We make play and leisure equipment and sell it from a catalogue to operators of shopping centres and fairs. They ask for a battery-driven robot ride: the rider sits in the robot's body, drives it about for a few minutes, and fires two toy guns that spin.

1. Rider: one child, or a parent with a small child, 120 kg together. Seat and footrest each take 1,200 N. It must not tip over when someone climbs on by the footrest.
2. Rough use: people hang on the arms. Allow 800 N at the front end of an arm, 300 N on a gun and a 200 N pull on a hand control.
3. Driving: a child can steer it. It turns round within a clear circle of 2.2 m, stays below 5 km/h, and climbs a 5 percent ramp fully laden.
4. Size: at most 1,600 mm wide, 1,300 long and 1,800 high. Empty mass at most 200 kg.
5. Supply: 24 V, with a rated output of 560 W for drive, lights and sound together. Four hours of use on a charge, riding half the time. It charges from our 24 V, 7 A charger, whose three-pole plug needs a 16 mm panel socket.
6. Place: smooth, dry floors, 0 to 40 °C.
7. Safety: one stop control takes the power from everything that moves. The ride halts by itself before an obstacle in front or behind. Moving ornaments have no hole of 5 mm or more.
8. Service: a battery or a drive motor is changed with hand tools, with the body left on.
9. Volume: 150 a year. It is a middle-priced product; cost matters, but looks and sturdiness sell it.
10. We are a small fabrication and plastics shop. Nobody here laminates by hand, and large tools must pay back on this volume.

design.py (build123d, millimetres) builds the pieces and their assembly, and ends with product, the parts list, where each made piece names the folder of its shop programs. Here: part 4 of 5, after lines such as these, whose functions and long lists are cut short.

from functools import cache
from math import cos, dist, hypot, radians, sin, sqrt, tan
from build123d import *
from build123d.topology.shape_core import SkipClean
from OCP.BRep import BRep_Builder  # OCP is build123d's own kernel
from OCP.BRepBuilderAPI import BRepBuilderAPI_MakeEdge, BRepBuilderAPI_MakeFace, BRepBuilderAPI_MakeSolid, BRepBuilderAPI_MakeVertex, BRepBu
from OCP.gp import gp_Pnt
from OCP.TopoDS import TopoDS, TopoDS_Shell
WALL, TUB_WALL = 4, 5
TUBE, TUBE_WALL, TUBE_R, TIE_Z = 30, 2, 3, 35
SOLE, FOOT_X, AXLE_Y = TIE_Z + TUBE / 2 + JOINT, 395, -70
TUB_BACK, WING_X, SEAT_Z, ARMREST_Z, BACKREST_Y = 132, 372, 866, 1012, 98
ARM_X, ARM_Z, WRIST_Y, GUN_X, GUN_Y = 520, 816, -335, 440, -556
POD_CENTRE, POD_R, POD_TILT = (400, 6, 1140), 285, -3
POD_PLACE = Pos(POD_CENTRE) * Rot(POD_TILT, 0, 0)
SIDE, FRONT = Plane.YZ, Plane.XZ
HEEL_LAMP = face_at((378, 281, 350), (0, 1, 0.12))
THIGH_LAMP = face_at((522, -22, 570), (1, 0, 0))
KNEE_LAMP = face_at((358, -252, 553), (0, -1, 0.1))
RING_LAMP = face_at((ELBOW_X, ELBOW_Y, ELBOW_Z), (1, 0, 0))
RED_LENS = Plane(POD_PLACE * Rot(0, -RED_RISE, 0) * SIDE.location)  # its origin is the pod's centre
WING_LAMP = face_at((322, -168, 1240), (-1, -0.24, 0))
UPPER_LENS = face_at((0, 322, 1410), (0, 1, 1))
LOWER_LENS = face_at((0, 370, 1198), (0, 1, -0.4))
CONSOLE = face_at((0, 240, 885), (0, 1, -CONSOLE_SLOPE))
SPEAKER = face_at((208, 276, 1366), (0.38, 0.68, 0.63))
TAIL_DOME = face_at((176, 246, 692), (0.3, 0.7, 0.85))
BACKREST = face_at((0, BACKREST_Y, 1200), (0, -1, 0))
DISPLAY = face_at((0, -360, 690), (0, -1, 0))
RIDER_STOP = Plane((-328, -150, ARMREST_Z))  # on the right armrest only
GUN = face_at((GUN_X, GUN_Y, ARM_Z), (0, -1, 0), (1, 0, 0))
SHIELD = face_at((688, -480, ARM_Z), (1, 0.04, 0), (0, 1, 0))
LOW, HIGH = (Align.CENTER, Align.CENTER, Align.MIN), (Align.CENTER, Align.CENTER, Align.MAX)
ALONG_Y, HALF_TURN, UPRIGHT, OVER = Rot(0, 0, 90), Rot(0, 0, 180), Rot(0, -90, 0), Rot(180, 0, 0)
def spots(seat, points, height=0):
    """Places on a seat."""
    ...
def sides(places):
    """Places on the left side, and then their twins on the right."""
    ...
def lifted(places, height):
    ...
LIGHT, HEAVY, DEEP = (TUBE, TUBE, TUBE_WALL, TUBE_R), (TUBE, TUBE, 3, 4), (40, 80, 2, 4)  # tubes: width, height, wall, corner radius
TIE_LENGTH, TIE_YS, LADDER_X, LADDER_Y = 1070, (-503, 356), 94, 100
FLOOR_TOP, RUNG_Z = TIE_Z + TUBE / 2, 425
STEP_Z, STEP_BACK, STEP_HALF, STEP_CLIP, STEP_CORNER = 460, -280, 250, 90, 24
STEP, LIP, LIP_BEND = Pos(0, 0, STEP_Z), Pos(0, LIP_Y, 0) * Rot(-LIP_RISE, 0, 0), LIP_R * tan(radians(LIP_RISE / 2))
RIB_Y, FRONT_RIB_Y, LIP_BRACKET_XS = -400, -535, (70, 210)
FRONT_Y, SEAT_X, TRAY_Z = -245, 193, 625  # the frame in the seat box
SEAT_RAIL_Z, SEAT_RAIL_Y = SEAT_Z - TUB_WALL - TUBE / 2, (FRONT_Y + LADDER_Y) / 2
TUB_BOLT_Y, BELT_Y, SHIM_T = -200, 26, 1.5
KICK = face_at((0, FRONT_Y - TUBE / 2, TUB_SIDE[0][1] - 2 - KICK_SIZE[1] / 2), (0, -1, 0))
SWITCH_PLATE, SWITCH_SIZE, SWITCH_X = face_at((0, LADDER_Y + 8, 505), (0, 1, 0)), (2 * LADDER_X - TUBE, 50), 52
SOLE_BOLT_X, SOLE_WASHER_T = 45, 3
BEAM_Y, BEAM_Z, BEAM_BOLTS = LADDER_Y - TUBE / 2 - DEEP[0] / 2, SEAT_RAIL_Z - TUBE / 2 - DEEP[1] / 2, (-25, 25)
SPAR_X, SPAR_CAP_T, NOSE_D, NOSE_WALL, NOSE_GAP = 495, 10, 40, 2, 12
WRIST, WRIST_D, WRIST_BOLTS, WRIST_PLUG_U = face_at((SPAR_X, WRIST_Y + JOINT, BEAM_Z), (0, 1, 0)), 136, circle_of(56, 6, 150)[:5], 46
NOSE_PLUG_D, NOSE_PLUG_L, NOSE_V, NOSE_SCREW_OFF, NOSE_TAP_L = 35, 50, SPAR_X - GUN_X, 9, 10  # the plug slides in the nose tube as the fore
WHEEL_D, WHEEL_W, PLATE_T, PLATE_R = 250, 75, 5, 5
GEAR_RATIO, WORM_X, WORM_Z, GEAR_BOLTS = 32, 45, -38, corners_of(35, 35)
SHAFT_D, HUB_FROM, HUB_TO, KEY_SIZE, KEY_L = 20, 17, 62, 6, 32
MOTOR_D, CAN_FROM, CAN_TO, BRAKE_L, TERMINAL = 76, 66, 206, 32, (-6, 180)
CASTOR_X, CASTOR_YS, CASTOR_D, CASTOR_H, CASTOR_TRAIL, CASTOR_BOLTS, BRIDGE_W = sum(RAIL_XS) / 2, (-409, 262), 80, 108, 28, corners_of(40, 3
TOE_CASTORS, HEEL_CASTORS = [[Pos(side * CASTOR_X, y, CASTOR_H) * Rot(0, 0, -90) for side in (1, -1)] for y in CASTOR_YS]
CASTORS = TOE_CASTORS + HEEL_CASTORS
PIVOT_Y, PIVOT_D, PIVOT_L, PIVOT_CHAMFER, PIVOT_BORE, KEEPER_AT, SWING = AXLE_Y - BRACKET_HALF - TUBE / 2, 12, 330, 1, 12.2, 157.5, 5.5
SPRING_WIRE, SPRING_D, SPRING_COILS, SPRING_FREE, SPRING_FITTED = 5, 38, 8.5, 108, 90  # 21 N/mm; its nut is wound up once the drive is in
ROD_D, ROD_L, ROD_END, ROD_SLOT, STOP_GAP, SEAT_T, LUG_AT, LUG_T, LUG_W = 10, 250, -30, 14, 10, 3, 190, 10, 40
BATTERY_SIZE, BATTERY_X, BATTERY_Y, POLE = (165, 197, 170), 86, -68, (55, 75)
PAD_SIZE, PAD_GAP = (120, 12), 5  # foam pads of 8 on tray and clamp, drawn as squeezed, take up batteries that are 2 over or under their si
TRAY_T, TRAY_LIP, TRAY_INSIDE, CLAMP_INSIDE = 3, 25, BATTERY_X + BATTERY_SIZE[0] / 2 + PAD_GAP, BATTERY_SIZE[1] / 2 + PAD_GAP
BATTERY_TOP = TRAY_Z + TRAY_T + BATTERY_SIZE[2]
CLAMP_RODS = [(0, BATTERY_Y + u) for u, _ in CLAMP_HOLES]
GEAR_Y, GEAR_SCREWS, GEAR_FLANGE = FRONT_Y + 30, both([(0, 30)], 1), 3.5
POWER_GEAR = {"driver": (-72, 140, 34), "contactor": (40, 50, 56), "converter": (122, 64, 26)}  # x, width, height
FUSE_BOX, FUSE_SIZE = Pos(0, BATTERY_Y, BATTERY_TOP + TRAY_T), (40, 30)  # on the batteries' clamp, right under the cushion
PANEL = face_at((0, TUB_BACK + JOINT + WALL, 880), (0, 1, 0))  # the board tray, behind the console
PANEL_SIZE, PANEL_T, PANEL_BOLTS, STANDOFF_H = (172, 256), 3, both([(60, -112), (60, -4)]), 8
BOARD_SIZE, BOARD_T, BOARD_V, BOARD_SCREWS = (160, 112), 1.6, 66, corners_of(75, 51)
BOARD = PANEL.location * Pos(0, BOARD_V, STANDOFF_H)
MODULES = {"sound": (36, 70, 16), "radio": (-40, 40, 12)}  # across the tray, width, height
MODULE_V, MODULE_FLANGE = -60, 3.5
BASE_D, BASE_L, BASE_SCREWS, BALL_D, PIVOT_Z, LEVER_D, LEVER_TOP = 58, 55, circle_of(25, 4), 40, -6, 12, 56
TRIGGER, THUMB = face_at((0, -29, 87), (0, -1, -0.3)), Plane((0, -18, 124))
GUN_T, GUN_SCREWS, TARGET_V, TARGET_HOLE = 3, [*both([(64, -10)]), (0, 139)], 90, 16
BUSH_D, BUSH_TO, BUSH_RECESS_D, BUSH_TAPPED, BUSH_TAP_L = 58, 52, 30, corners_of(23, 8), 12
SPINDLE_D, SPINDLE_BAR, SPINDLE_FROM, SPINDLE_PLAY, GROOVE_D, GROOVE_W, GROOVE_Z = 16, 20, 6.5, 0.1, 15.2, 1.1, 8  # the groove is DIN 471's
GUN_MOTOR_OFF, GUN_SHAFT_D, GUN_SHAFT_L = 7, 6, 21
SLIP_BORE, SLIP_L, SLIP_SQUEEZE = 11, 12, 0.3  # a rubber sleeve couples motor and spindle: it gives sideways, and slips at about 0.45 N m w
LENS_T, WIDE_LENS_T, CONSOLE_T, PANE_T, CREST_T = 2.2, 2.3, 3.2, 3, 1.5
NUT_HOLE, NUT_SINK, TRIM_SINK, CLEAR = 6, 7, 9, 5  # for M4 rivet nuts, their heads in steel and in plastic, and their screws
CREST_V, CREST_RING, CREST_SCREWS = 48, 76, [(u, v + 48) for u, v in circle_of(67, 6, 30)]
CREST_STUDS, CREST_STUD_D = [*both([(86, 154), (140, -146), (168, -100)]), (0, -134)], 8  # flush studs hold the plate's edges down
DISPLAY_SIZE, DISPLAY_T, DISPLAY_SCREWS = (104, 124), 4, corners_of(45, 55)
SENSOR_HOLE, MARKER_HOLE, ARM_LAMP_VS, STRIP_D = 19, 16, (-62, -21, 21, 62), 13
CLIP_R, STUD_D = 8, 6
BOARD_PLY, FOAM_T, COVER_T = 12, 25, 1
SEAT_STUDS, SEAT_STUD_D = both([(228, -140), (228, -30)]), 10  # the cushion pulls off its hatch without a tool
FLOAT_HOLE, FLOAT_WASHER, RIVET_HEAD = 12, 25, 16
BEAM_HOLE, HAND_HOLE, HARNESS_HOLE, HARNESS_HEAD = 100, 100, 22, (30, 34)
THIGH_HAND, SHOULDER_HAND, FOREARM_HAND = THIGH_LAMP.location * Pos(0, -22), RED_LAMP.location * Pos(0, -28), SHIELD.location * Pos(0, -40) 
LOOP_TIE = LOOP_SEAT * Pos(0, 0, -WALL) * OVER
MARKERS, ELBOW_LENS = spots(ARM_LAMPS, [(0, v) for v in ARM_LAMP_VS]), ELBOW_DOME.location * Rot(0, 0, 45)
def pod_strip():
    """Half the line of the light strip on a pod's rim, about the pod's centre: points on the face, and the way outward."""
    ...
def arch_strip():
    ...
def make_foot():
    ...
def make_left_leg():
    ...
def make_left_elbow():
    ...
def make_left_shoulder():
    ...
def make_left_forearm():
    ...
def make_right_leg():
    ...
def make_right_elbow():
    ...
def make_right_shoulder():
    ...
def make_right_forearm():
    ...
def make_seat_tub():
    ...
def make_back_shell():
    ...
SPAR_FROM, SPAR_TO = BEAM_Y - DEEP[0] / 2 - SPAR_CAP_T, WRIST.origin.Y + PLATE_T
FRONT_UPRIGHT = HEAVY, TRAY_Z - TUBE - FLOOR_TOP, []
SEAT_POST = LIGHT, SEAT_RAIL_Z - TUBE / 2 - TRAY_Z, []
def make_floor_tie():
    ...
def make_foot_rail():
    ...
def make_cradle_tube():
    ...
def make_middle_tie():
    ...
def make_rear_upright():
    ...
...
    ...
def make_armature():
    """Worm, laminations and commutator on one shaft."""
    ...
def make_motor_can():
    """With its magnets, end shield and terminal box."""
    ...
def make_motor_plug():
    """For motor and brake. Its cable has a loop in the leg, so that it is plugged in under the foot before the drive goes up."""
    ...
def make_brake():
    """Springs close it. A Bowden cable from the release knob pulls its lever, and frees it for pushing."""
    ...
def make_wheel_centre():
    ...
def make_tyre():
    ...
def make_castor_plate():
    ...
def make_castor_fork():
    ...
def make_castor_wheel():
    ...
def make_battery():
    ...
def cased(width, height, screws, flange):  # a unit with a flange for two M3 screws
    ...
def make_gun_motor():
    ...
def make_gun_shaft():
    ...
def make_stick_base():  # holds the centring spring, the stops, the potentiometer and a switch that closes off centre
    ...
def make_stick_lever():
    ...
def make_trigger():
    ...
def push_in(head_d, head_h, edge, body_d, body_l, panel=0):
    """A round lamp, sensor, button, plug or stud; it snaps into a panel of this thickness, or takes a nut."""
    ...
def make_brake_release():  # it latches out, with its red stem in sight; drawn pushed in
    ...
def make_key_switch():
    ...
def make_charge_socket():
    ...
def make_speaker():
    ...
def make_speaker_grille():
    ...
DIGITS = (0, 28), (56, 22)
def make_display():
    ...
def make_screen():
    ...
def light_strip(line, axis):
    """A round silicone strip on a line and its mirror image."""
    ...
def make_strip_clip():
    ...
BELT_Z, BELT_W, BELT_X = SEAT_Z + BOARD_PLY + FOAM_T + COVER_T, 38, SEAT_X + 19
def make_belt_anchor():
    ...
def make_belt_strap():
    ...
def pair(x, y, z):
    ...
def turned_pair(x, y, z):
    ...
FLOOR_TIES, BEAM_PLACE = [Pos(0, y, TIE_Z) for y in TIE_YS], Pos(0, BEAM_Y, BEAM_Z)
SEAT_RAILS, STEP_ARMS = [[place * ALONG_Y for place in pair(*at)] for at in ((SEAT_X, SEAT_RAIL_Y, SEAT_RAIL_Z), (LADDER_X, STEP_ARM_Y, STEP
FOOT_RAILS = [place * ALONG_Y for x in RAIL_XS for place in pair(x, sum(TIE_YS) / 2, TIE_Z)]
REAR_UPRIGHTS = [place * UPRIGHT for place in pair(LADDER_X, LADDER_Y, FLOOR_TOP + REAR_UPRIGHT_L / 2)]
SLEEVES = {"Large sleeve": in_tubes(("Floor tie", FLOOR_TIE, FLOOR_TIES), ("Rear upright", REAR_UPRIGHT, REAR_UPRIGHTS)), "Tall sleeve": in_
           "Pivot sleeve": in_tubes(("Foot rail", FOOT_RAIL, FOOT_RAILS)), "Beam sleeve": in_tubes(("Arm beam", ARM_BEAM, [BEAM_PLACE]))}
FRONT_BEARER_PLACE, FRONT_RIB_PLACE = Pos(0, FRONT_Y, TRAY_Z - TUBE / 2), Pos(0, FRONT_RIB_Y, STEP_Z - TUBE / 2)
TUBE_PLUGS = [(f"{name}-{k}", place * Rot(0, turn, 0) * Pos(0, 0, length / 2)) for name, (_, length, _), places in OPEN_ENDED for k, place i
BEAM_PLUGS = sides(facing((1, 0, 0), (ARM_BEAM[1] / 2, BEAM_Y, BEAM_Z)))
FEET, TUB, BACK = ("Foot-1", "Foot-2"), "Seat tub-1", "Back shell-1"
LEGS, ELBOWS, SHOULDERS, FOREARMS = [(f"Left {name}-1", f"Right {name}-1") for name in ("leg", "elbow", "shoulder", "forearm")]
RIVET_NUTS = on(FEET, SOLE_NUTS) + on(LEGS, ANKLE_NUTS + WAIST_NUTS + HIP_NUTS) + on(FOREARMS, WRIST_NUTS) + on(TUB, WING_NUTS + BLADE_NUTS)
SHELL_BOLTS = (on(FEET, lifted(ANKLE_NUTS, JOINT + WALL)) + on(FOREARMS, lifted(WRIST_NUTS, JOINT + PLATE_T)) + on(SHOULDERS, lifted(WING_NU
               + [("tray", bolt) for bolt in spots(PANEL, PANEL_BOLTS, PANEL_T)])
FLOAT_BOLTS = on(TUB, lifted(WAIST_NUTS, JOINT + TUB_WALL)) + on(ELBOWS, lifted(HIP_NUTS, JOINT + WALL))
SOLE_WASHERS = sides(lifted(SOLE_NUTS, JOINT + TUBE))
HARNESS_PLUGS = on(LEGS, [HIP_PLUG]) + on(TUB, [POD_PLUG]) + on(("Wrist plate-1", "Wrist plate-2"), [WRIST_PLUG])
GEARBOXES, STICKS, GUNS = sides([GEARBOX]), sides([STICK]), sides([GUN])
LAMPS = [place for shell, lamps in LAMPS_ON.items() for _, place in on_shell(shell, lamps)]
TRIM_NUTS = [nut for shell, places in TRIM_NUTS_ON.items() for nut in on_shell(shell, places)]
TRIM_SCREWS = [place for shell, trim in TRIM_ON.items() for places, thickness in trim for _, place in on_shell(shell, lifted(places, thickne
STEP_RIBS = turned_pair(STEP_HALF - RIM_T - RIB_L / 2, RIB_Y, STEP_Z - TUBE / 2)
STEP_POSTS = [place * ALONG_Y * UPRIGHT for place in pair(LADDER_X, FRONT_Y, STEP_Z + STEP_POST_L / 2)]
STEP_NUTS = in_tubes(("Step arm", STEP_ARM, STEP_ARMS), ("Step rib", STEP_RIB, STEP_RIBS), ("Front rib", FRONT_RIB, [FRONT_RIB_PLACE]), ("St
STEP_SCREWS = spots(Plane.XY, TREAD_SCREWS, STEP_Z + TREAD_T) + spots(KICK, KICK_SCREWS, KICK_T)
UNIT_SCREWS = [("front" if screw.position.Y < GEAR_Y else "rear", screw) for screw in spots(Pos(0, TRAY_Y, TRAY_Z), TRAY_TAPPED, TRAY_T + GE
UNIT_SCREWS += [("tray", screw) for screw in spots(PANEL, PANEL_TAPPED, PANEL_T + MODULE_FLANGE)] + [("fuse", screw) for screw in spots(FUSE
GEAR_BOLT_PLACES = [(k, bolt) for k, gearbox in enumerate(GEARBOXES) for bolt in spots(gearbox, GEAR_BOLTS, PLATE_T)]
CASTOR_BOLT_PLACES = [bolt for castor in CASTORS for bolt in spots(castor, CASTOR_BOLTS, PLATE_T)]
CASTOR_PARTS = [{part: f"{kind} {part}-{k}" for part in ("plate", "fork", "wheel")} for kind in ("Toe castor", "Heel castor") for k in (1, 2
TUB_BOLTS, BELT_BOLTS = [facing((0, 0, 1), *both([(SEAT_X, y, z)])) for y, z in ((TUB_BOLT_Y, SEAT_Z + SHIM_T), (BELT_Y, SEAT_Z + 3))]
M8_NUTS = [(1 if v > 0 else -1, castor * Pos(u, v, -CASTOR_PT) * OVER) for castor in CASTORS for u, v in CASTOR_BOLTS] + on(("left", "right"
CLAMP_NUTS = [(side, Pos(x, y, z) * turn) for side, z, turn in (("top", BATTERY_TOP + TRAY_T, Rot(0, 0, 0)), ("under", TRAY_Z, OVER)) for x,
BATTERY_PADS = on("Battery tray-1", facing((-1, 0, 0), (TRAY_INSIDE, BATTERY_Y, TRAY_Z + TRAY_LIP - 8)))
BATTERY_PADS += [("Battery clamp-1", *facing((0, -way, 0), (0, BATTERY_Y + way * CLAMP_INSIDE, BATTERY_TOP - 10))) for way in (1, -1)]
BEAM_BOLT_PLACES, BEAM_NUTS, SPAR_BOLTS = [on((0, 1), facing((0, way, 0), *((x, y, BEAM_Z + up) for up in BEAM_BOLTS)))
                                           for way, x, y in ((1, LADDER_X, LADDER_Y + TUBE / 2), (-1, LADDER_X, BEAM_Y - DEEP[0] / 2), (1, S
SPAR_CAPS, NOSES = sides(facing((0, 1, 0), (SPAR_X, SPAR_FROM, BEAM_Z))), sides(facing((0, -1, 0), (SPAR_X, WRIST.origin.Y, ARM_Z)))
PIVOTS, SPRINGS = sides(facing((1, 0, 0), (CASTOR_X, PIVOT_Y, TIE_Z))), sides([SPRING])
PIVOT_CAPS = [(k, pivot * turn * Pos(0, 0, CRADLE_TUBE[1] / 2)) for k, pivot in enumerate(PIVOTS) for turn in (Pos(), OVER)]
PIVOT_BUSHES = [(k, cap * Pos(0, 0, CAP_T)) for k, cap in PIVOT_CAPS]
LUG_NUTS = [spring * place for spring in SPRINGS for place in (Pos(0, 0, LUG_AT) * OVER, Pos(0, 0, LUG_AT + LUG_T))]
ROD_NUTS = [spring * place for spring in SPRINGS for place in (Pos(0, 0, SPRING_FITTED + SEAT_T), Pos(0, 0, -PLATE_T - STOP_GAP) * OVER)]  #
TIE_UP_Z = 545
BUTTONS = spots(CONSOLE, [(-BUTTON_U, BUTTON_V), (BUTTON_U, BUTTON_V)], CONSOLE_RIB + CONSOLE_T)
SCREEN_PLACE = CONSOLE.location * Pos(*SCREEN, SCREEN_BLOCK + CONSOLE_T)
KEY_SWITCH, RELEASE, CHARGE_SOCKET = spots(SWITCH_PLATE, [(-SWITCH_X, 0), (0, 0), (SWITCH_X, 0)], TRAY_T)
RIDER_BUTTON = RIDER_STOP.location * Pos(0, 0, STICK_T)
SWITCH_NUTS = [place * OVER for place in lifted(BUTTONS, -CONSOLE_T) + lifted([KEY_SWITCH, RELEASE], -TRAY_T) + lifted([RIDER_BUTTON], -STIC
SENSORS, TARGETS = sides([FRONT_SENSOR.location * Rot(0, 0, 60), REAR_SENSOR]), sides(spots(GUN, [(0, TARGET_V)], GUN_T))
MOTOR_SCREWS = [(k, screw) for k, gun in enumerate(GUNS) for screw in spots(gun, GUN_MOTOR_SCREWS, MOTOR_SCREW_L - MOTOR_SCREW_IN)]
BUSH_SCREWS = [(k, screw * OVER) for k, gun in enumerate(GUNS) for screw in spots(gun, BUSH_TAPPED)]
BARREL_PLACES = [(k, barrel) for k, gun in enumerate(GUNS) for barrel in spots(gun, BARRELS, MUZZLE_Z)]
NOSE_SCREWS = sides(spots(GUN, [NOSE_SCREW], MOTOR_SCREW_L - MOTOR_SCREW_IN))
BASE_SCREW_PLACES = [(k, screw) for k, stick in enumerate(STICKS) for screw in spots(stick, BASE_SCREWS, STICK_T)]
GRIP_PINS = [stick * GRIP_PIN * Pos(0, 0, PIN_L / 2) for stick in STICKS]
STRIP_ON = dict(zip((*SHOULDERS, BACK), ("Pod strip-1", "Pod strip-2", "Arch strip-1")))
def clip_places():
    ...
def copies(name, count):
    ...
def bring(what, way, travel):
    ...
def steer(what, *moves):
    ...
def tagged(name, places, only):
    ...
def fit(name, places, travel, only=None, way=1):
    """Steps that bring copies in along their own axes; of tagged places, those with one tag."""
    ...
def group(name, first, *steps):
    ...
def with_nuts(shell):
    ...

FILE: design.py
def assembly_order():
    up, down, front, back = (0, 0, 1), (0, 0, -1), (0, -1, 0), (0, 1, 0)
    axis, by_hatch = lambda place, way=1: Plane(place).z_dir * way, lambda side: ((0, 0, -30), (-60 * side, 0, 0), (0, 0, 120))
    steps = [{"put": ["Floor tie-1"]}, *bring(copies("Foot rail", 4), back, 40), *bring("Floor tie-2", back, 40)]
    for name, count, way in (("Middle tie", 2, up), ("Castor bridge", 4, up), ("Spring lug", 2, up), ("Front upright", 2, up), ("Rear upright", 2, up), ("Bearer", 2, up), ("Front bearer", 1, front),
                             ("Step arm", 2, front), ("Step post", 2, front), ("Step cross", 1, up), ("Step rib", 2, up), ("Front rib", 1, front), ("Lip bracket", 4, front), ("Step rim", 1, up),
                             ("Switch plate", 1, back), ("Battery tray", 1, up), ("Seat post", 2, up)):
        steps += bring(copies(name, count), way, 60)
    steps += bring("Rung-1", (1, 0, 0), 40) + bring("Rung-2", (-1, 0, 0), 40) + bring("Seat cross-2", up, 40) + bring(copies("Seat rail", 2), up, 40) + bring("Seat cross-1", up, 40)
    steps += [step for size, places in SLEEVES.items() for host in dict(places) if host != "Arm beam-1" for step in fit(size, places, 40, host)]
    steps += [step for host in (*copies("Floor tie", 2), *copies("Seat rail", 2), "Front bearer-1") for step in fit("Tube plug", TUBE_PLUGS, 20, host)]
    steps += [step for host in dict(STEP_NUTS) for step in fit("Step nut", STEP_NUTS, 12, host)]
    for parts in CASTOR_PARTS:
        steps += bring([*parts.values()], down, 140)
    steps += fit("Castor bolt", CASTOR_BOLT_PLACES, 35) + [step for side in (1, -1) for step in steer(tagged("M8 nut", M8_NUTS, side), (0, 0, -12.5), (20 * side, 0, 0), (0, 0, -130))]
    steps += bring(["Motor driver-1", "Contactor-1", "Converter-1"], up, 70) + fit("Unit screw", UNIT_SCREWS, 15, "rear") + steer(tagged("Unit screw", UNIT_SCREWS, "front"), (0, 0, 15), (0, -400, 0))
    steps += bring(copies("Spring rod", 2), back, 40) + fit("Lug nut", LUG_NUTS, 225) + bring(["Rod nut-1", "Rod nut-3"], back, 140)
    steps += [step for name in ("Spring seat", "Bump stop", "Drive spring") for step in bring(copies(name, 2), back, 130)] + bring(["Rod nut-2", "Rod nut-4"], back, 20)
    steps += bring(["Key switch-1", "Brake release-1"], back, 50) + bring(["Switch nut-3", "Switch nut-4"], front, 50) + bring("Charge socket-1", front, 20) + bring("Socket nut-1", back, 15) + [{"put": [tie], "in_place": "tied"} for tie in copies("Cable tie", 2)]
    for k, side in enumerate(("left", "right")):
        steps += with_nuts(LEGS[k]) + group(f"{side} boot", FEET[k], fit("Rivet nut", RIVET_NUTS, 25, FEET[k]), bring(f"@{side} leg", up, 100), fit("Shell bolt", SHELL_BOLTS, 40, FEET[k]))
        steps += steer([f"@{side} boot"], (0, 0, 130), axis(GEARBOXES[k], 500))
    for k, (side, gearbox) in enumerate(zip(("left", "right"), GEARBOXES), 1):
        unit = [f"{part}-{k}" for part in ("Gear case", "Output shaft", "Shaft seal", "Armature", "Motor can", "Motor plug", "Brake")] + [f"{part}-{2 * k - j}" for part in ("Output bearing", "Armature bearing") for j in (0, 1)]
        steps += group(f"{side} drive", f"Motor bracket-{k}", bring(f"Cradle tube-{k}", front, 40), fit("Tube cap", PIVOT_CAPS, 15, k - 1), fit("Pivot bush", PIVOT_BUSHES, 12, k - 1),
                       bring(unit, axis(gearbox, -1), 100), fit("Gearbox bolt", GEAR_BOLT_PLACES, 25, k - 1), bring(f"Wheel key-{k}", up, 15), bring([f"Wheel centre-{k}", f"Tyre-{k}"], axis(gearbox), 200),
                       bring(f"Wheel washer-{k}", axis(gearbox), 25), bring(f"Wheel nut-{k}", axis(gearbox), 25)) + steer([f"@{side} drive"], (0, 5, 0), (0, 0, -380))
        steps += group(f"{side} pin", f"Pivot pin-{k}", bring(f"Keeper pin-{2 * k - 1}", down, 25)) + bring(f"@{side} pin", axis(gearbox, -1), PIVOT_L) + bring(f"Keeper pin-{2 * k}", down, 25)
    steps += fit("Sole washer", SOLE_WASHERS, 10) + fit("Sole bolt", SOLE_WASHERS, 55)
    steps += with_nuts(TUB) + bring("@seat tub", up, 300) + fit("Float bolt", FLOAT_BOLTS, 150, TUB) + fit("Tub washer", TUB_BOLTS, 10) + fit("Tub bolt", TUB_BOLTS, 55)
    steps += bring(copies("Belt anchor", 2), up, 20) + fit("Belt bolt", BELT_BOLTS, 60)
    steps += [step for k, (side, name) in enumerate(((1, "left"), (-1, "right")), 1) for step in steer([*tagged("M8 nut", M8_NUTS, name), f"Belt nut-{k}"], *by_hatch(side))]
    steps += group("beam", "Arm beam-1", fit("Beam sleeve", SLEEVES["Beam sleeve"], 45, "Arm beam-1"), fit("Beam plug", BEAM_PLUGS, 20)) + bring("@beam", (1, 0, 0), 1000)
    steps += bring(copies("Beam bolt", 4), back, 90) + steer(copies("Beam nut", 4), (0, -40, 0), (0, 0, 130))
    steps += bring(tagged("Battery pad", BATTERY_PADS, "Battery tray-1"), up, 260) + bring(copies("Battery", 2), up, 260)
    steps += group("clamp", "Battery clamp-1", fit("Battery pad", BATTERY_PADS, 10, "Battery clamp-1"))
    steps += bring("@clamp", up, 90) + bring(copies("Clamp rod", 2), up, 210) + fit("Clamp nut", CLAMP_NUTS, 25, "under") + fit("Clamp nut", CLAMP_NUTS, 25, "top")
    steps += bring("Fuse box-1", up, 80) + fit("Unit screw", UNIT_SCREWS, 80, "fuse")
    for k, (side, out) in enumerate((("left", (1, 0, 0)), ("right", (-1, 0, 0)))):
        steps += with_nuts(SHOULDERS[k]) + bring(f"@{side} shoulder", out, 100) + fit("Shell bolt", SHELL_BOLTS, 340, SHOULDERS[k])
        steps += with_nuts(ELBOWS[k]) + bring(f"@{side} elbow", out, 170) + fit("Float bolt", FLOAT_BOLTS, 300, ELBOWS[k]) + with_nuts(FOREARMS[k])
        steps += group(f"{side} spar", f"Arm spar-{k + 1}", bring(f"Spar cap-{k + 1}", back, 15), bring(f"Wrist plate-{k + 1}", front, 15), bring(f"Nose tube-{k + 1}", front, 15),
                       fit("Harness plug", HARNESS_PLUGS, 22, f"Wrist plate-{k + 1}"), bring(f"@{side} forearm", front, 220), fit("Shell bolt", SHELL_BOLTS, 30, FOREARMS[k]))
        steps += bring(f"@{side} spar", front, 390) + fit("Spar bolt", SPAR_BOLTS, 150, k)
        steps += group(f"{side} muzzle", f"Muzzle disc-{k + 1}", fit("Barrel", BARREL_PLACES, 10, k), bring(f"Gun spindle-{k + 1}", back, 30))
        steps += group(f"{side} drum", f"Gun drum-{k + 1}", bring(f"@{side} muzzle", front, 90), bring(f"Gun bush-{k + 1}", back, 55), bring(f"Circlip-{k + 1}", back, 10), bring(f"Slip sleeve-{k + 1}", back, 20))
        steps += group(f"{side} gun", f"Gun panel-{k + 1}", bring([f"Gun motor-{k + 1}", f"Gun shaft-{k + 1}"], back, 30), fit("Motor screw", MOTOR_SCREWS, 10, k), bring(f"@{side} drum", front, 25),
                       fit("Bush screw", BUSH_SCREWS, 15, k), bring(f"Nose plug-{k + 1}", back, 15), bring(f"Nose screw-{k + 1}", front, 15), bring(f"Target lamp-{k + 1}", front, 20)) + bring(f"@{side} gun", front, 70)
        steps += group(f"{side} stick", f"Stick plate-{k + 1}", bring([f"Stick base-{k + 1}", f"Stick lever-{k + 1}"], down, 60), fit("Base screw", BASE_SCREW_PLACES, 12, k), bring(f"Grip-{k + 1}", up, 40),
                       bring(f"Grip pin-{k + 1}", axis(GRIP_PINS[k]), 32), bring(f"Trigger-{k + 1}", TRIGGER.z_dir, 20), bring(f"Thumb button-{k + 1}", up, 20)) + bring(f"@{side} stick", up, 60)
    under_wing = lambda rise: ((0, 0, rise), (200, 0, 0), (0, 0, 600))  # the tub's wing overhangs the rider's stop, which comes in from over the seat
    trim_screws = [("stop" if (place.position - RIDER_STOP.origin).length < 40 else None, place) for place in TRIM_SCREWS]
    steps += group("rider stop", "Stop plate-1", bring("Stop button-2", up, 35), bring("Switch nut-5", down, 35)) + steer(["@rider stop"], *under_wing(60))
    steps += with_nuts(BACK) + bring("@back shell", back, 100) + fit("Shell bolt", SHELL_BOLTS, 200, BACK)
    steps += group("tray", "Board tray-1", bring(copies("Standoff", 4), front, 12), bring("Control board-1", back, 15), bring(copies("Board screw", 4), back, 12), bring(["Sound module-1", "Radio receiver-1"], back, 15),
                   fit("Unit screw", UNIT_SCREWS, 12, "tray")) + bring("@tray", back, 170) + fit("Shell bolt", SHELL_BOLTS, 140, "tray")
    steps += group("console", "Console-1", bring(["Stop button-1", "Start button-1", "Screen-1"], CONSOLE.z_dir, 35), bring(copies("Switch nut", 2), -CONSOLE.z_dir, 35)) + bring("@console", CONSOLE.z_dir, 20)
    for k, (tie, hand) in enumerate(zip(sides([LOOP_TIE]), sides([THIGH_HAND])), 1):
        steps += steer([f"Loop tie-{k}"], axis(tie, 20), hand.position - tie.position + axis(hand, -WALL), axis(hand, 60))
    steps += fit("Lamp board", LAMPS, 15) + fit("Lamp screw", LAMPS, 15)
    for name, seats in (("Heel lens", sides([HEEL_LAMP])), ("Wing lens", sides([WING_LAMP])), ("Dome lens", sides([ELBOW_LENS, TAIL_DOME])), ("Ring lens", sides([RING_LAMP])), ("Thigh lens", sides([THIGH_LAMP])),
                        ("Red lens", sides([RED_LENS])), ("Upper lens", [UPPER_LENS.location]), ("Lower lens", [LOWER_LENS.location]), ("Shield panel", sides([SHIELD])),
                        ("Sensor", SENSORS), ("Knee lamp", sides([KNEE_LAMP])), ("Arm lamp", sides(MARKERS))):
        steps += fit(name, seats, 22)
    steps += group("crest", "Crest plate-1", bring(copies("Crest stud", len(CREST_STUDS)), front, 16)) + bring("@crest", front, 22) + bring("Crest ring-1", front, 22)
    steps += [step for k, seat in enumerate(sides([SPEAKER]), 1) for step in bring([f"Speaker-{k}", f"Speaker grille-{k}"], axis(seat), 40)] + bring(["Display-1", "Display digits-1"], front, 20)
    steps += fit("Trim screw", trim_screws, 16) + steer(tagged("Trim screw", trim_screws, "stop"), *under_wing(30)) + [step for shell, strip in STRIP_ON.items() for step in (*fit("Strip clip", clip_places(), 16, shell), {"put": [strip], "in_place": "threaded"})]
    steps += group("cushion", "Seat board-1", bring(copies("Tee nut", 4), up, 15), bring("Seat foam-1", up, 20), bring("Seat cover-1", up, 45), bring(copies("Seat stud", 4), down, 15)) + bring("@cushion", up, 60)
    return steps + bring("Belt strap-1", up, 60) + steer(["Kick plate-1"], (0, -130, 0), (0, 0, 100), (0, -400, 0)) + bring("Tread plate-1", up, 20) + fit("Step screw", STEP_SCREWS, 16)


if __name__ == "__main__":
    floor_tie, foot_rail, middle_tie, rear_upright, front_upright, rung = make_floor_tie(), make_foot_rail(), make_middle_tie(), make_rear_upright(), make_front_upright(), make_rung()
    bearer, seat_post, seat_rail, seat_cross, step_post, step_arm, step_rib = make_bearer(), make_seat_post(), make_seat_rail(), make_seat_cross(), make_step_post(), make_step_arm(), make_step_rib()
    arm_spar, spar_cap, wrist_plate, nose_tube, nose_plug, lip_bracket, foot = make_arm_spar(), make_spar_cap(), make_wrist_plate(), make_nose_tube(), make_nose_plug(), make_lip_bracket(), make_foot()
    tube_cap, cradle_tube, motor_bracket, pivot_pin, pivot_bush, spring_lug, drive_spring = make_tube_cap(), make_cradle_tube(), make_motor_bracket(), make_pivot_pin(), make_pivot_bush(), make_spring_lug(), make_drive_spring()
    spring_rod, spring_seat, bump_stop = make_pin(ROD_D, ROD_L, HIGH), ring_of(10.5, 40, 0, SEAT_T), ring_of(ROD_D - 0.3, 25, STOP_GAP, SPRING_FITTED)
    castor_bridge, castor_plate, castor_fork, castor_wheel = make_castor_bridge(), make_castor_plate(), make_castor_fork(), make_castor_wheel()
    wheel_centre, tyre, wheel_key, motor_plug, cable_tie, loop_tie, circlip = make_wheel_centre(), make_tyre(), make_wheel_key(), make_motor_plug(), make_cable_tie(), make_loop_tie(), make_circlip()
    gear_case, output_shaft, armature, motor_can, brake, battery = make_gear_case(), make_output_shaft(), make_armature(), make_motor_can(), make_brake(), make_battery()
    output_bearing, armature_bearing, shaft_seal = ball_bearing(JOURNAL_D, 47, 12), ball_bearing(10, 26, 8), ring_of(JOURNAL_D + 0.06, 40, -4, 3)
    puck_lens, dome_lens, ring_lens, thigh_lens, red_lens, shield_panel = make_puck_lens(), make_dome_lens(), make_ring_lens(), make_thigh_lens(), make_red_lens(), make_shield_panel()
    stick_plate, stick_base, stick_lever, grip, trigger, thumb_button = make_stick_plate(), make_stick_base(), make_stick_lever(), make_grip(), make_trigger(), push_in(17, 6, 3, THUMB_BODY, SWITCH_DEPTH, GRIP_WALL)
    gun_panel, gun_motor, gun_shaft, gun_bush, gun_spindle, gun_drum, muzzle_disc, barrel = make_gun_panel(), make_gun_motor(), make_gun_shaft(), make_gun_bush(), make_gun_spindle(), make_gun_drum(), make_muzzle_disc(), make_barrel()
    strip_clip, lamp_board, speaker, speaker_grille, belt_anchor, pod_light = make_strip_clip(), make_lamp_board(), make_speaker(), make_speaker_grille(), make_belt_anchor(), light_strip(pod_strip(), 1)
    sensor, marker, target_lamp, button = push_in(25, 2.5, 1, SENSOR_HOLE, 16, WALL + 0.2), push_in(29, 11, 10, MARKER_HOLE, 16, WALL), push_in(72, 4, 2, TARGET_HOLE, 14, GUN_T), push_in(26, 6, 3, 22, 30)
    harness_plug, seat_stud, crest_stud = push_in(*HARNESS_HEAD, 3, HARNESS_HOLE, 16, TUB_WALL), push_in(6, 11, 0.6, SEAT_STUD_D, 13, TUB_WALL), push_in(CREST_STUD_D, CREST_T, 0.2, STUD_D, 13, TUB_WALL)
    rivet_nut, trim_nut, step_nut, tee_nut = make_rivet_nut(), flush_nut(TRIM_SINK, *TRIM_THREAD), flush_nut(NUT_SINK, *STEP_THREAD), make_tee_nut()
    shell_bolt, float_bolt, sole_bolt, sole_washer = hexagon(6, 10, 6.6, 14.2, 20), hexagon(6, 10, 5.1, FLOAT_WASHER, 20), screw(6, 50, 10.5, 3.3, 4), ring_of(6.4, 17, 0, SOLE_WASHER_T)
    gear_bolt, castor_bolt, tub_bolt = [hexagon(8, 13, 8.1, 18, length) for length in (16, 20, 50)]
    spar_bolt, belt_bolt, beam_bolt, beam_nut, wide_washer = hexagon(10, 15, 9.2, 22.3, 50), hexagon(10, 16, 6.4, 0, 50), hexagon(10, 16, 6.4, 0, 80), hexagon(10, 16, 8.4), ring_of(8.4, 30, 0, SHIM_T)
    clamp_nut, m8_nut, m10_nut, rod_nut = hexagon(6, 10, 6, 14.2), hexagon(8, 13, 8, 17.9), hexagon(10, 15, 10, 21.8), hexagon(10, 15, 13.5, 21.8)
    wheel_nut, wheel_washer, switch_nut = hexagon(12, 18, 14.4), ring_of(13, 37, 0, 3), hexagon(22, 25, 3)
    trim_screw, step_screw, bush_screw, m3_screw = screw(4, 14, 8, 3.1), screw(4, 12, 8, 3.1), screw(4, 12, 7.6, 2.2, 2.5), screw(3, 8, 5.6, 2.4)
    motor_screw, nose_screw, slip_sleeve = sunk_screw(MOTOR_SCREW_L), sunk_screw(10), ring_of(GUN_SHAFT_D - SLIP_SQUEEZE, SLIP_BORE + SLIP_SQUEEZE, GUN_SHAFT_L - SLIP_L, GUN_SHAFT_L)
    spring_pin, clamp_rod, standoff, battery_pad = make_spring_pin(), make_pin(6, 200, HIGH), ring_of(3, 4.2, 0, STANDOFF_H), plate(rectangle(*PAD_SIZE), 0.5, PAD_GAP)
    power_unit = lambda name: Pos(POWER_GEAR[name][0], GEAR_Y, TRAY_Z + TRAY_T) * cased(*POWER_GEAR[name][1:], GEAR_SCREWS, GEAR_FLANGE)
    module = lambda name: PANEL.location * Pos(MODULES[name][0], MODULE_V, PANEL_T) * cased(*MODULES[name][1:], MODULE_SCREWS, MODULE_FLANGE)
    large_sleeve, tall_sleeve, beam_sleeve, pivot_sleeve, tube_plug, beam_plug = make_large_sleeve(), make_tall_sleeve(), make_beam_sleeve(), make_pivot_sleeve(), tube_plug_for(LIGHT), tube_plug_for(DEEP)

    assembly = Compound(children=[
        *[place * floor_tie for place in FLOOR_TIES],  # Floor tie
        *[place * foot_rail for place in FOOT_RAILS],  # Foot rail
        *[Pos(0, y, TIE_Z) * middle_tie for y in (AXLE_Y, LADDER_Y)],  # Middle tie
        *[place * UPRIGHT * front_upright for place in pair(LADDER_X, AXLE_Y, FLOOR_TOP + FRONT_UPRIGHT[1] / 2)],  # Front upright
        *[place * rear_upright for place in REAR_UPRIGHTS],  # Rear upright
        *[place * ALONG_Y * rung for place in pair(LADDER_X, (AXLE_Y + LADDER_Y) / 2, RUNG_Z)],  # Rung
        *[place * ALONG_Y * bearer for place in pair(LADDER_X, SEAT_RAIL_Y, TRAY_Z - TUBE / 2)],  # Bearer
        FRONT_BEARER_PLACE * make_front_bearer(),  # Front bearer-1
        *[place * UPRIGHT * seat_post for place in pair(SEAT_X, FRONT_Y, TRAY_Z + SEAT_POST[1] / 2)],  # Seat post
        *[place * seat_rail for place in SEAT_RAILS],  # Seat rail
        *[Pos(0, y, SEAT_RAIL_Z) * seat_cross for y in (FRONT_Y, LADDER_Y)],  # Seat cross
        *[place * step_post for place in STEP_POSTS],  # Step post
        *[place * step_arm for place in STEP_ARMS],  # Step arm
        *[place * step_rib for place in STEP_RIBS],  # Step rib
        Pos(0, RIB_Y, STEP_Z - TUBE / 2) * make_step_cross(),  # Step cross-1
        FRONT_RIB_PLACE * make_front_rib(),  # Front rib-1
        *[place * SIDE.location * Pos(0, 0, -PLATE_T / 2) * lip_bracket for x in LIP_BRACKET_XS for place in pair(x, 0, STEP_Z)],  # Lip bracket
        STEP * make_step_rim(),  # Step rim-1
        SWITCH_PLATE.location * make_switch_plate(),  # Switch plate-1
        Pos(0, TRAY_Y, TRAY_Z) * make_battery_tray(),  # Battery tray-1
        *[place * Pos(0, -BRACKET_AXLE, PLATE_T) * Rot(0, 180, 0) * motor_bracket for place in GEARBOXES],  # Motor bracket
        *[Pos(place.position) * Pos(0, 0, PLATE_T) * OVER * castor_bridge for place in CASTORS],  # Castor bridge
        STEP * make_tread_plate(),  # Tread plate-1
        KICK.location * make_kick_plate(),  # Kick plate-1
        *[place * step_nut for _, place in STEP_NUTS],  # Step nut
        *[place * step_screw for place in STEP_SCREWS],  # Step screw
        BEAM_PLACE * make_arm_beam(),  # Arm beam-1
        *[place * large_sleeve for _, place in SLEEVES["Large sleeve"]],  # Large sleeve
        *[place * tall_sleeve for _, place in SLEEVES["Tall sleeve"]],  # Tall sleeve
        *[place * beam_sleeve for _, place in SLEEVES["Beam sleeve"]],  # Beam sleeve
        *[place * pivot_sleeve for _, place in SLEEVES["Pivot sleeve"]],  # Pivot sleeve
        *[place * tube_plug for _, place in TUBE_PLUGS],  # Tube plug
        *[place * beam_plug for place in BEAM_PLUGS],  # Beam plug
        *[place * beam_bolt for _, place in BEAM_BOLT_PLACES],  # Beam bolt
        *[place * beam_nut for _, place in BEAM_NUTS],  # Beam nut
        *[place * ALONG_Y * arm_spar for place in pair(SPAR_X, (SPAR_FROM + SPAR_TO) / 2, BEAM_Z)],  # Arm spar
        *[place * spar_cap for place in SPAR_CAPS],  # Spar cap
        *[place * spar_bolt for _, place in SPAR_BOLTS],  # Spar bolt
        *[place * wrist_plate for place in sides([WRIST])],  # Wrist plate
        *[place * nose_tube for place in NOSES],  # Nose tube
        *[place * nose_plug for place in sides(spots(GUN, [(0, NOSE_V)]))],  # Nose plug
        *[place * nose_screw for place in NOSE_SCREWS],  # Nose screw
        *[place * cradle_tube for place in pair(CASTOR_X, PIVOT_Y, TIE_Z)],  # Cradle tube
        *[place * tube_cap for _, place in PIVOT_CAPS],  # Tube cap
        *[place * pivot_bush for _, place in PIVOT_BUSHES],  # Pivot bush
        *[place * pivot_pin for place in PIVOTS],  # Pivot pin
        *[place * keeper * Pos(0, 0, PIN_L / 2) * spring_pin for place in PIVOTS for keeper in KEEPERS],  # Keeper pin
        *[place * spring_lug for place in lifted(SPRINGS, LUG_AT)],  # Spring lug
        *[place * spring_rod for place in lifted(SPRINGS, ROD_END + ROD_L)],  # Spring rod
        *[place * m10_nut for place in LUG_NUTS],  # Lug nut
        *[place * rod_nut for place in ROD_NUTS],  # Rod nut
        *[place * spring_seat for place in lifted(SPRINGS, SPRING_FITTED)],  # Spring seat
        *[place * bump_stop for place in SPRINGS],  # Bump stop
        *[place * drive_spring for place in SPRINGS],  # Drive spring
        *[place * castor_plate for place in TOE_CASTORS],  # Toe castor plate
        *[place * castor_fork for place in TOE_CASTORS],  # Toe castor fork
        *[place * castor_wheel for place in TOE_CASTORS],  # Toe castor wheel
        *[place * castor_plate for place in HEEL_CASTORS],  # Heel castor plate
        *[place * castor_fork for place in HEEL_CASTORS],  # Heel castor fork
        *[place * castor_wheel for place in HEEL_CASTORS],  # Heel castor wheel
        *[place * castor_bolt for place in CASTOR_BOLT_PLACES],  # Castor bolt
        *[place * m8_nut for _, place in M8_NUTS],  # M8 nut
        *[place * gear_case for place in GEARBOXES],  # Gear case
        *[place * output_shaft for place in GEARBOXES],  # Output shaft
        *[place * Pos(0, 0, z) * output_bearing for place in GEARBOXES for z in OUTPUT_BEARINGS],  # Output bearing
        *[place * shaft_seal for place in GEARBOXES],  # Shaft seal
        *[place * WORM * armature for place in GEARBOXES],  # Armature
        *[place * WORM * Pos(0, 0, z) * armature_bearing for place in GEARBOXES for z in ARMATURE_BEARINGS],  # Armature bearing
        *[place * WORM * motor_can for place in GEARBOXES],  # Motor can
        *[place * WORM * Pos(TERMINAL[0] - WORM_X, 0, TERMINAL[1]) * motor_plug for place in GEARBOXES],  # Motor plug
        *[place * WORM * brake for place in GEARBOXES],  # Brake
        *[place * gear_bolt for _, place in GEAR_BOLT_PLACES],  # Gearbox bolt
        *[place * Pos(0, SHAFT_D / 2 - 3.5, (HUB_FROM + HUB_TO) / 2) * Rot(-90, 0, 90) * wheel_key for place in GEARBOXES],  # Wheel key
        *[place * wheel_centre for place in GEARBOXES],  # Wheel centre
        *[place * tyre for place in GEARBOXES],  # Tyre
        *[place * wheel_washer for place in lifted(GEARBOXES, HUB_TO)],  # Wheel washer
        *[place * wheel_nut for place in lifted(GEARBOXES, HUB_TO + 3)],  # Wheel nut
        *[place * battery for place in turned_pair(BATTERY_X, BATTERY_Y, TRAY_Z + TRAY_T)],  # Battery
        Pos(0, BATTERY_Y, BATTERY_TOP + TRAY_T) * ALONG_Y * OVER * make_battery_clamp(),  # Battery clamp-1
        *[place * battery_pad for _, place in BATTERY_PADS],  # Battery pad
        *[Pos(x, y, BATTERY_TOP + 15) * clamp_rod for x, y in CLAMP_RODS],  # Clamp rod
        *[place * clamp_nut for _, place in CLAMP_NUTS],  # Clamp nut
        power_unit("driver"),  # Motor driver-1
        power_unit("contactor"),  # Contactor-1
        FUSE_BOX * cased(*FUSE_SIZE, GEAR_SCREWS, GEAR_FLANGE),  # Fuse box-1
        power_unit("converter"),  # Converter-1

        *[place * m3_screw for _, place in UNIT_SCREWS],  # Unit screw
        KEY_SWITCH * make_key_switch(),  # Key switch-1
        RELEASE * make_brake_release(),  # Brake release-1
        *[place * switch_nut for place in SWITCH_NUTS],  # Switch nut
        CHARGE_SOCKET * make_charge_socket(),  # Charge socket-1
        CHARGE_SOCKET * hexagon(16, 18, 2),  # Socket nut-1
        *[place * cable_tie for place in pair(LADDER_X, LADDER_Y - 2, TIE_UP_Z)],  # Cable tie
        *[place * loop_tie for place in sides([LOOP_TIE])],  # Loop tie
        *[place * foot for place in pair(FOOT_X, 0, 0)],  # Foot
        make_left_leg(),  # Left leg-1
        make_right_leg(),  # Right leg-1
        make_seat_tub(),  # Seat tub-1
        make_back_shell(),  # Back shell-1
        make_left_shoulder(),  # Left shoulder-1
        make_right_shoulder(),  # Right shoulder-1
        make_left_elbow(),  # Left elbow-1
        make_right_elbow(),  # Right elbow-1
        Pos(0, 0, ARM_Z) * make_left_forearm(),  # Left forearm-1
        Pos(0, 0, ARM_Z) * make_right_forearm(),  # Right forearm-1
        *[place * rivet_nut for _, place in RIVET_NUTS],  # Rivet nut
        *[place * trim_nut for _, place in TRIM_NUTS],  # Trim nut
        *[place * harness_plug for _, place in HARNESS_PLUGS],  # Harness plug
        *[place * shell_bolt for _, place in SHELL_BOLTS],  # Shell bolt
        *[place * float_bolt for _, place in FLOAT_BOLTS],  # Float bolt
        *[place * sole_washer for place in SOLE_WASHERS],  # Sole washer
        *[place * sole_bolt for place in lifted(SOLE_WASHERS, SOLE_WASHER_T)],  # Sole bolt
        *[place * wide_washer for place in lifted(TUB_BOLTS, -SHIM_T)],  # Tub washer
        *[place * tub_bolt for place in TUB_BOLTS],  # Tub bolt
        Pos(0, 0, SEAT_Z) * make_seat_board(),  # Seat board-1
        Pos(0, 0, SEAT_Z + BOARD_PLY) * make_seat_foam(),  # Seat foam-1
        Pos(0, 0, SEAT_Z) * make_seat_cover(),  # Seat cover-1
        *[Pos(x, y, SEAT_Z + BOARD_PLY) * tee_nut for x, y in SEAT_STUDS],  # Tee nut
        *[Pos(x, y, SEAT_Z) * seat_stud for x, y in SEAT_STUDS],  # Seat stud
        *[place * belt_anchor for place in turned_pair(SEAT_X, BELT_Y, SEAT_Z)],  # Belt anchor
        Pos(0, 0, BELT_Z) * make_belt_strap(),  # Belt strap-1
        *[place * belt_bolt for place in BELT_BOLTS],  # Belt bolt
        *[place * OVER * m10_nut for place in pair(SEAT_X, BELT_Y, SEAT_RAIL_Z - TUBE / 2)],  # Belt nut
        *[place * stick_plate for place in STICKS],  # Stick plate
        *[place * stick_base for place in STICKS],  # Stick base
        *[place * stick_lever for place in STICKS],  # Stick lever
        *[place * m3_screw for _, place in BASE_SCREW_PLACES],  # Base screw
        *[place * grip for place in STICKS],  # Grip
        *[place * spring_pin for place in GRIP_PINS],  # Grip pin
        *[place * TRIGGER.location * trigger for place in STICKS],  # Trigger
        *[place * THUMB.location * thumb_button for place in STICKS],  # Thumb button
        *[place * gun_panel for place in GUNS],  # Gun panel
        *[place * HALF_TURN * gun_motor for place in GUNS],  # Gun motor
        *[place * HALF_TURN * gun_shaft for place in GUNS],  # Gun shaft
        *[place * motor_screw for _, place in MOTOR_SCREWS],  # Motor screw
        *[place * gun_bush for place in GUNS],  # Gun bush
        *[place * bush_screw for _, place in BUSH_SCREWS],  # Bush screw
        *[place * gun_spindle for place in GUNS],  # Gun spindle
        *[place * circlip for place in lifted(GUNS, GROOVE_Z)],  # Circlip
        *[place * slip_sleeve for place in GUNS],  # Slip sleeve
        *[place * gun_drum for place in GUNS],  # Gun drum
        *[place * muzzle_disc for place in lifted(GUNS, MUZZLE_Z)],  # Muzzle disc
        *[place * barrel for _, place in BARREL_PLACES],  # Barrel
        *[place * target_lamp for place in TARGETS],  # Target lamp
        PANEL.location * make_board_tray(),  # Board tray-1
        *[place * standoff for place in spots(PANEL, STANDOFFS)],  # Standoff
        BOARD * make_control_board(),  # Control board-1
        *[place * m3_screw for place in spots(BOARD, BOARD_SCREWS, BOARD_T)],  # Board screw
        module("sound"),  # Sound module-1
        module("radio"),  # Radio receiver-1
        CONSOLE.location * make_console(),  # Console-1
        RIDER_STOP.location * make_stop_plate(),  # Stop plate-1
        *[place * button for place in (BUTTONS[0], RIDER_BUTTON)],  # Stop button
        BUTTONS[1] * button,  # Start button-1
        SCREEN_PLACE * make_screen(),  # Screen-1
        DISPLAY.location * make_display(),  # Display-1
        DISPLAY.location * Pos(*DIGITS[0], DISPLAY_T) * plate(rectangle(*DIGITS[1]), 0.5, 3),  # Display digits-1
        *[place * speaker for place in sides([SPEAKER])],  # Speaker
        *[place * speaker_grille for place in sides([SPEAKER])],  # Speaker grille
        *[place * sensor for place in SENSORS],  # Sensor
        *[place * marker for place in sides([KNEE_LAMP])],  # Knee lamp
        *[place * marker for place in sides(MARKERS)],  # Arm lamp
        *[place * lamp_board for place in LAMPS],  # Lamp board
        *[place * trim_screw for place in lifted(LAMPS, BOARD_T)],  # Lamp screw
        *[place * puck_lens for place in sides([HEEL_LAMP])],  # Heel lens
        *[place * puck_lens for place in sides([WING_LAMP])],  # Wing lens
        *[place * dome_lens for place in sides([ELBOW_LENS, TAIL_DOME])],  # Dome lens
        *[place * ring_lens for place in sides([RING_LAMP])],  # Ring lens
        *[place * thigh_lens for place in sides([THIGH_LAMP])],  # Thigh lens
        *[place * red_lens for place in sides([RED_LENS])],  # Red lens
        UPPER_LENS.location * make_upper_lens(),  # Upper lens-1
        LOWER_LENS.location * make_lower_lens(),  # Lower lens-1
        *[place * shield_panel for place in sides([SHIELD])],  # Shield panel
        BACKREST.location * make_crest_plate(),  # Crest plate-1
        *[place * crest_stud for place in spots(BACKREST, CREST_STUDS)],  # Crest stud
        BACKREST.location * Pos(0, CREST_V, CREST_T) * make_crest_ring(),  # Crest ring-1
        *[place * trim_screw for place in TRIM_SCREWS],  # Trim screw
        *[place * pod_light for place in (POD_PLACE, Pos(-2 * POD_CENTRE[0], 0, 0) * POD_PLACE * HALF_TURN)],  # Pod strip
        light_strip(arch_strip(), 0),  # Arch strip-1
        *[place * strip_clip for _, place in clip_places()],  # Strip clip
    ])

    def made(material, finish, *names, **more):
        return {name: {"folder": name.lower().replace(" ", "_"), "material": material, "finish": finish, **more} for name in names}

    def bought(name, material, finish, grams, *threads):
        return {"bought": name, "material": material, "finish": finish, "grams": grams, **({"threads": list(threads)} if threads else {})}

    def thread(male, d, pitch, start, end, at=(0, 0)):
        return {"male": male, "d": d, "pitch": pitch, "from": [*at, start], "to": [*at, end]}

    def flange_bolt(d, length, grams):
        return bought(f"hex flange bolt M{d} x {length}, class 8.8, zinc plated, DIN 6921", "steel, class 8.8", "zinc steel", grams, thread(True, d, {6: 1, 8: 1.25, 10: 1.5}[d], -2, -length))

    def flange_nut(d, pitch, grams):
        return bought(f"serrated flange nut M{d}, class 8, zinc plated, DIN 6923", "steel, class 8", "zinc steel", grams, thread(False, d, pitch, 0, d))

    STEEL, TUBE_STEEL, STAINLESS, ALUMINIUM = "mild steel S235", "structural steel S355", "stainless steel 304", "aluminium 5052-H32"
    GEARMOTOR = "wheelchair DC motor 24 V 250 W, 3000 rpm, with worm gearbox 32:1 and spring-applied brake"
    CASTOR, WHEEL = "swivel castor, top plate 100 x 85, 80 x 32 polyurethane, 150 kg", "solid rubber drive wheel 250 x 75, keyed bore 20, 150 kg"
    GUN_MOTOR, JOYSTICK = "gear motor 37 mm, 12 V, 200 rpm, 0.18 N m", "single-axis joystick 5 V, potentiometer and off-centre switch, hollow lever with leads for the handle, spring return, 25 degrees each way"
    BELT, READOUT, LOUDSPEAKER = "lap belt 38 mm with buckle switch", "timer display module 5 V, four digits", "car loudspeaker 4 ohm 10 W with grille"
    WELDS = [*((f"Foot rail-{k}", tie) for k in range(1, 5) for tie in copies("Floor tie", 2)), *((f"Castor bridge-{k + 1}", f"Foot rail-{k % 2 + j}") for k in range(4) for j in (1, 3)),
             *((bracket, part) for bracket in copies("Lip bracket", 4) for part in ("Front rib-1", "Step rim-1")),
             ("Front rib-1", "Step rim-1"), ("Battery tray-1", "Front bearer-1"), *((f"Tube cap-{k}", f"Cradle tube-{side + 1}") for k, (side, _) in enumerate(PIVOT_CAPS, 1)),
             *((f"Barrel-{k}", f"Muzzle disc-{gun + 1}") for k, (gun, _) in enumerate(BARREL_PLACES, 1)),  # the guns are TIG welded
             *((f"{size}-{k}", host) for size, places in SLEEVES.items() for k, (host, _) in enumerate(places, 1))]
    for k in (1, 2):
        WELDS += [(f"{a}-{k}", b if "-" in b else f"{b}-{k}") for a, others in (
            ("Foot rail", ("Middle tie-1", "Middle tie-2")), ("Front upright", ("Middle tie-1", "Rung", "Bearer", "Step arm")), ("Rear upright", ("Middle tie-2", "Rung", "Bearer", "Seat cross-2", "Switch plate-1")),
            ("Bearer", ("Front bearer-1", "Battery tray-1")), ("Step post", ("Front bearer-1", "Step arm")), ("Seat post", ("Front bearer-1", "Seat rail")),
            ("Step arm", ("Step cross-1", "Step rib", "Front rib-1", "Step rim-1")), ("Step rib", ("Step rim-1",)),
            ("Cradle tube", ("Motor bracket",)), ("Spring lug", ("Castor bridge",)), ("Arm spar", ("Spar cap", "Wrist plate")), ("Nose tube", ("Wrist plate",)),
            ("Seat rail", ("Seat cross-1", "Seat cross-2")), ("Muzzle disc", ("Gun drum", "Gun spindle"))) for b in others]
    SNAPPED_IN = [*zip(copies("Sensor", 4), (FOREARMS[0], ELBOWS[0], FOREARMS[1], ELBOWS[1])), *zip(copies("Knee lamp", 2), LEGS), *zip(copies("Loop tie", 2), LEGS), *((f"Arm lamp-{k + 1}", FOREARMS[k // 4]) for k in range(8)),
                  *((f"Harness plug-{k}", host) for k, (host, _) in enumerate(HARNESS_PLUGS, 1)), *((stud, TUB) for stud in copies("Seat stud", 4) + copies("Crest stud", len(CREST_STUDS))),
                  ("Screen-1", "Console-1"), *((f"{a}-{k}", f"{b}-{k}") for k in (1, 2) for a, b in (("Target lamp", "Gun panel"), ("Trigger", "Grip"), ("Thumb button", "Grip")))]
    PUSHED_IN = [*((nut, "Seat board-1") for nut in copies("Tee nut", 4)), *((pin, "Board tray-1") for pin in copies("Standoff", 4)), *zip(copies("Grip pin", 2), copies("Grip", 2)),
                 *((plug, "Arm beam-1") for plug in copies("Beam plug", 2)), *zip(copies("Pivot bush", 4), copies("Tube cap", 4)), *((f"Keeper pin-{k}", f"Pivot pin-{(k + 1) // 2}") for k in range(1, 5)),
                 *((f"Slip sleeve-{k}", f"{name}-{k}") for k in (1, 2) for name in ("Gun spindle", "Gun shaft")), *zip(copies("Bump stop", 2), copies("Spring rod", 2)),
                 *((f"Tube plug-{k}", host) for k, (host, _) in enumerate(TUBE_PLUGS, 1))]
    HANDS = list(enumerate(("left", "right"), 1))
    point = lambda place, *at: [round(v, 3) for v in (place * Pos(*at)).position]

    product = {
        "name": "Rideable robot for children",
        "yearly": 150,
        "pieces": {
            **made(TUBE_STEEL, "black paint", "Floor tie", "Foot rail", "Middle tie", "Front upright", "Rear upright", "Rung", "Bearer", "Front bearer", "Seat post", "Seat rail", "Seat cross", "Step post", "Step arm", "Step rib",
                   "Step cross", "Front rib", "Cradle tube", "Arm beam", "Arm spar", "Wrist plate", "Nose tube", "Spring lug", "Large sleeve", "Tall sleeve", "Beam sleeve", "Pivot sleeve"),
            **made(TUBE_STEEL, "black paint", "Spar cap", threads=[thread(False, 10, 1.5, 0, SPAR_CAP_T, at) for at in SPAR_TAPPED]),
            **made(STEEL, "black paint", "Step rim", "Lip bracket", "Switch plate", "Motor bracket", "Tube cap", "Castor bridge", "Stick plate"),
            **made(STEEL, "black paint", "Battery tray", threads=[thread(False, 3, 0.5, 0, TRAY_T, at) for at in TRAY_TAPPED]),
            **made(STEEL, "black paint", "Battery clamp", threads=[thread(False, 3, 0.5, 0, TRAY_T, at) for at in CLAMP_TAPPED]),
            **made("spring steel", "black paint", "Drive spring"),
            **made(STEEL, "dark grey paint", "Kick plate"),
            **made(STEEL, "#f5c400 paint", "Stop plate"),
            **made("galvanised steel DX51D", "zinc steel", "Board tray", threads=[thread(False, 3, 0.5, 0, PANEL_T, at) for at in PANEL_TAPPED]),
            **made("HDPE", "#f2f2f2 plastic", "Left leg", "Right leg", "Left shoulder", "Right shoulder", "Left forearm", "Right forearm", "Back shell"),
            **made("HDPE", "#a9acb1 plastic", "Foot"),
            **made("HDPE", "#8b8e94 plastic", "Left elbow", "Right elbow"),
            **made("HDPE", "#14131c plastic", "Seat tub"),
            **made("ABS", "#14131c plastic", "Console"),
            "Heel lens": {"folder": "puck_lens", "material": "acrylic", "finish": "#c6c4fa plastic"},
            "Wing lens": {"folder": "puck_lens", "material": "acrylic", "finish": "#d9a0e6 plastic"},
            **made("acrylic", "#a4b0ff plastic", "Dome lens", "Upper lens"),
            **made("acrylic", "#6f7dff plastic", "Lower lens"),
            **made("acrylic", "#7fe6b4 plastic", "Ring lens"),
            **made("acrylic", "#36d4ee plastic", "Thigh lens"),
            **made("acrylic", "#d8162c plastic", "Red lens"),
            **made("acrylic", "#22261f plastic", "Shield panel"),
            **made(ALUMINIUM, "aluminium", "Tread plate", "Crest plate"),
            **made(ALUMINIUM, "#d8482a paint", "Gun panel"),
            **made(STAINLESS, "stainless steel", "Gun spindle", "Gun drum", "Muzzle disc", "Barrel", "Crest ring", "Pivot pin"),
            **made("acetal (POM)", "black plastic", "Nose plug", threads=[thread(False, 3, 0.5, 0, -NOSE_TAP_L, (0, NOSE_SCREW_OFF))]),
            **made("acetal (POM)", "black plastic", "Gun bush", threads=[thread(False, 4, 0.7, GUN_T, GUN_T + BUSH_TAP_L, at) for at in BUSH_TAPPED]),
            **made("PA12", "black plastic", "Grip"),
            **made("plywood", "plywood", "Seat board"),
            **made("foam", "grey foam", "Seat foam"),
            **made("leather", "#232327 leather", "Seat cover"),
            **made("FR4", "green", "Control board"),
            **made("FR4", "white", "Lamp board"),
            "Gear case": bought(GEARMOTOR, "aluminium A380", "aluminium", 1250, *(thread(False, 8, 1.25, 0, -15, at) for at in GEAR_BOLTS)),
            "Output shaft": bought(GEARMOTOR, "steel", "steel", 1000, thread(True, 12, 1.75, HUB_TO, HUB_TO + 19)),
            "Output bearing": bought(GEARMOTOR, "bearing steel 100Cr6", "steel", 80),
            "Armature bearing": bought(GEARMOTOR, "bearing steel 100Cr6", "steel", 19),
            "Shaft seal": bought(GEARMOTOR, "rubber NBR", "black rubber", 8),
            "Armature": bought(GEARMOTOR, "steel", "copper", 1500),
            "Motor can": bought(GEARMOTOR, "steel", "black paint", 1700),
            "Motor plug": bought(GEARMOTOR, "PA6", "black plastic", 25),
            "Brake": bought(GEARMOTOR, "steel", "zinc steel", 650),
            "Wheel key": bought("parallel key DIN6885 A 6 x 6 x 32, steel C45", "steel C45", "steel", 9),
            "Wheel centre": bought(WHEEL, "aluminium A356", "aluminium", 1100),
            "Tyre": bought(WHEEL, "rubber", "grey rubber", 2300),
            "Wheel washer": bought("large washer M12, 13 x 37 x 3, ISO 7093", "steel", "zinc steel", 22),
            "Wheel nut": {"bought": "ISO7040 M12"},
            **{f"{kind} castor {part}": bought(CASTOR, material, finish, grams) for kind in ("Toe", "Heel")
               for part, material, finish, grams in (("plate", "zinc steel", "zinc steel", 295), ("fork", "zinc steel", "zinc steel", 250), ("wheel", "rubber", "grey", 150))},
            "Pivot bush": bought("flanged plain bush 12 x 14 x 9, flange 20, plastic", "filled pa6 with solid lubricant", "dark grey plastic", 0.8),
            "Bump stop": bought("hollow rubber buffer 25 x 80, push fit on a rod of 10, 90 Shore A", "rubber", "yellow rubber", 39),
            "Spring seat": bought("large washer M10, 40 x 3", "steel", "zinc steel", 28),
            "Rod nut": bought("flange lock nut M10 with nylon insert, class 8, zinc plated, DIN 6926", "steel, class 8", "zinc steel", 15, thread(False, 10, 1.5, 0, 13.5)),
            "Brake release": bought("push-pull brake release knob 22 mm, latching, with two Bowden cables and a switch, 1 NC, 5 A", "PA6", "black plastic", 160, thread(True, 22, 1, 0, -16)),
            "Battery": bought("sealed lead-acid battery 12 V 45 Ah, 197 x 165 x 170, with a folding handle", "ABS", "black plastic", 14000),
            "Battery pad": bought("self-adhesive foam strip 12 x 8, 120 long, as squeezed", "foam", "black foam", 0.8),
            "Motor driver": bought("two-channel DC motor driver 24 V 2 x 30 A, with brake outputs, enable and inhibit inputs", "aluminium", "black anodised", 380),
            "Contactor": bought("DC contactor 80 A, coil 12 V, with an auxiliary contact and a return diode", "PA6-GF30", "black plastic", 260),
            "Fuse box": bought("fuse box with a 50 A breaker that switches the battery off, and two 10 A blade fuses", "PA6", "black plastic", 110),
            "Converter": bought("DC converter 24 V to 12 V 10 A, fused", "aluminium", "aluminium", 240),
            "Key switch": bought("panel key switch 22 mm, 2 positions, maintained, 1 NO, 10 A", "zinc alloy", "chrome", 56, thread(True, 22, 1, 0, -16)),
            "Stop button": bought("latching stop button 22 mm, 1 NC, 5 A", "PA6", "red plastic", 32, thread(True, 22, 1, 0, -16)),
            "Start button": bought("lit push button 22 mm, momentary, 1 NO, 5 A", "PA6", "#8fd42a plastic", 32, thread(True, 22, 1, 0, -16)),
            "Switch nut": bought("panel nut M22 x 1", "brass", "nickel", 5, thread(False, 22, 1, 0, 3)),
            "Charge socket": bought("charging socket, 16 mm panel mount, 3 poles, 24 V 7 A", "zinc alloy", "nickel", 12, thread(True, 16, 1, -TRAY_T, 8.5)),
            "Socket nut": bought("panel nut M16 x 1", "brass", "nickel", 1.4, thread(False, 16, 1, 0, 2)),
            "Sound module": bought("sound player module 12 V with amplifier 2 x 10 W", "ABS", "black plastic", 45),
            "Radio receiver": bought("radio remote receiver module 433 MHz 5 V", "ABS", "black plastic", 15),
            "Screen": bought("colour screen module 3.5 inch 5 V, snap-in", "ABS", "#b9d4e6 plastic", 60),
            "Display": bought(READOUT, "ABS", "#0c0c10 plastic", 90),
            "Display digits": bought(READOUT, "acrylic", "#ff3030 plastic", 5),
            "Speaker": bought(LOUDSPEAKER, "steel", "black plastic", 240),
            "Speaker grille": bought(LOUDSPEAKER, "ABS", "chrome", 35),
            "Sensor": bought("ultrasonic obstacle sensor 40 kHz 5 V, snap-in, 19 mm", "ABS", "black plastic", 12),
            "Knee lamp": bought("LED marker lamp 12 V 0.3 W, snap-in, 16 mm", "PC", "#ff5ad2 plastic", 8),
            "Arm lamp": bought("LED marker lamp 12 V 0.3 W, snap-in, 16 mm", "PC", "#bfe6ff plastic", 8),
            "Target lamp": bought("round LED panel lamp 12 V 1 W, 72 mm, snap-in", "PC", "#9df5cf plastic", 25),
            "Pod strip": bought("LED neon strip 12 V 6 W, 13 mm", "silicone", "#9db8ff silicone", 230),
            "Arch strip": bought("LED neon strip 12 V 2 W, 13 mm", "silicone", "#9db8ff silicone", 70),
            "Strip clip": bought("clear snap-in clip for 13 mm LED neon strip", "PC", "clear", 0.7),
            "Stick base": bought(JOYSTICK, "PA6-GF30", "black plastic", 130, *(thread(False, 3, 0.5, 0, -7, at) for at in BASE_SCREWS)),
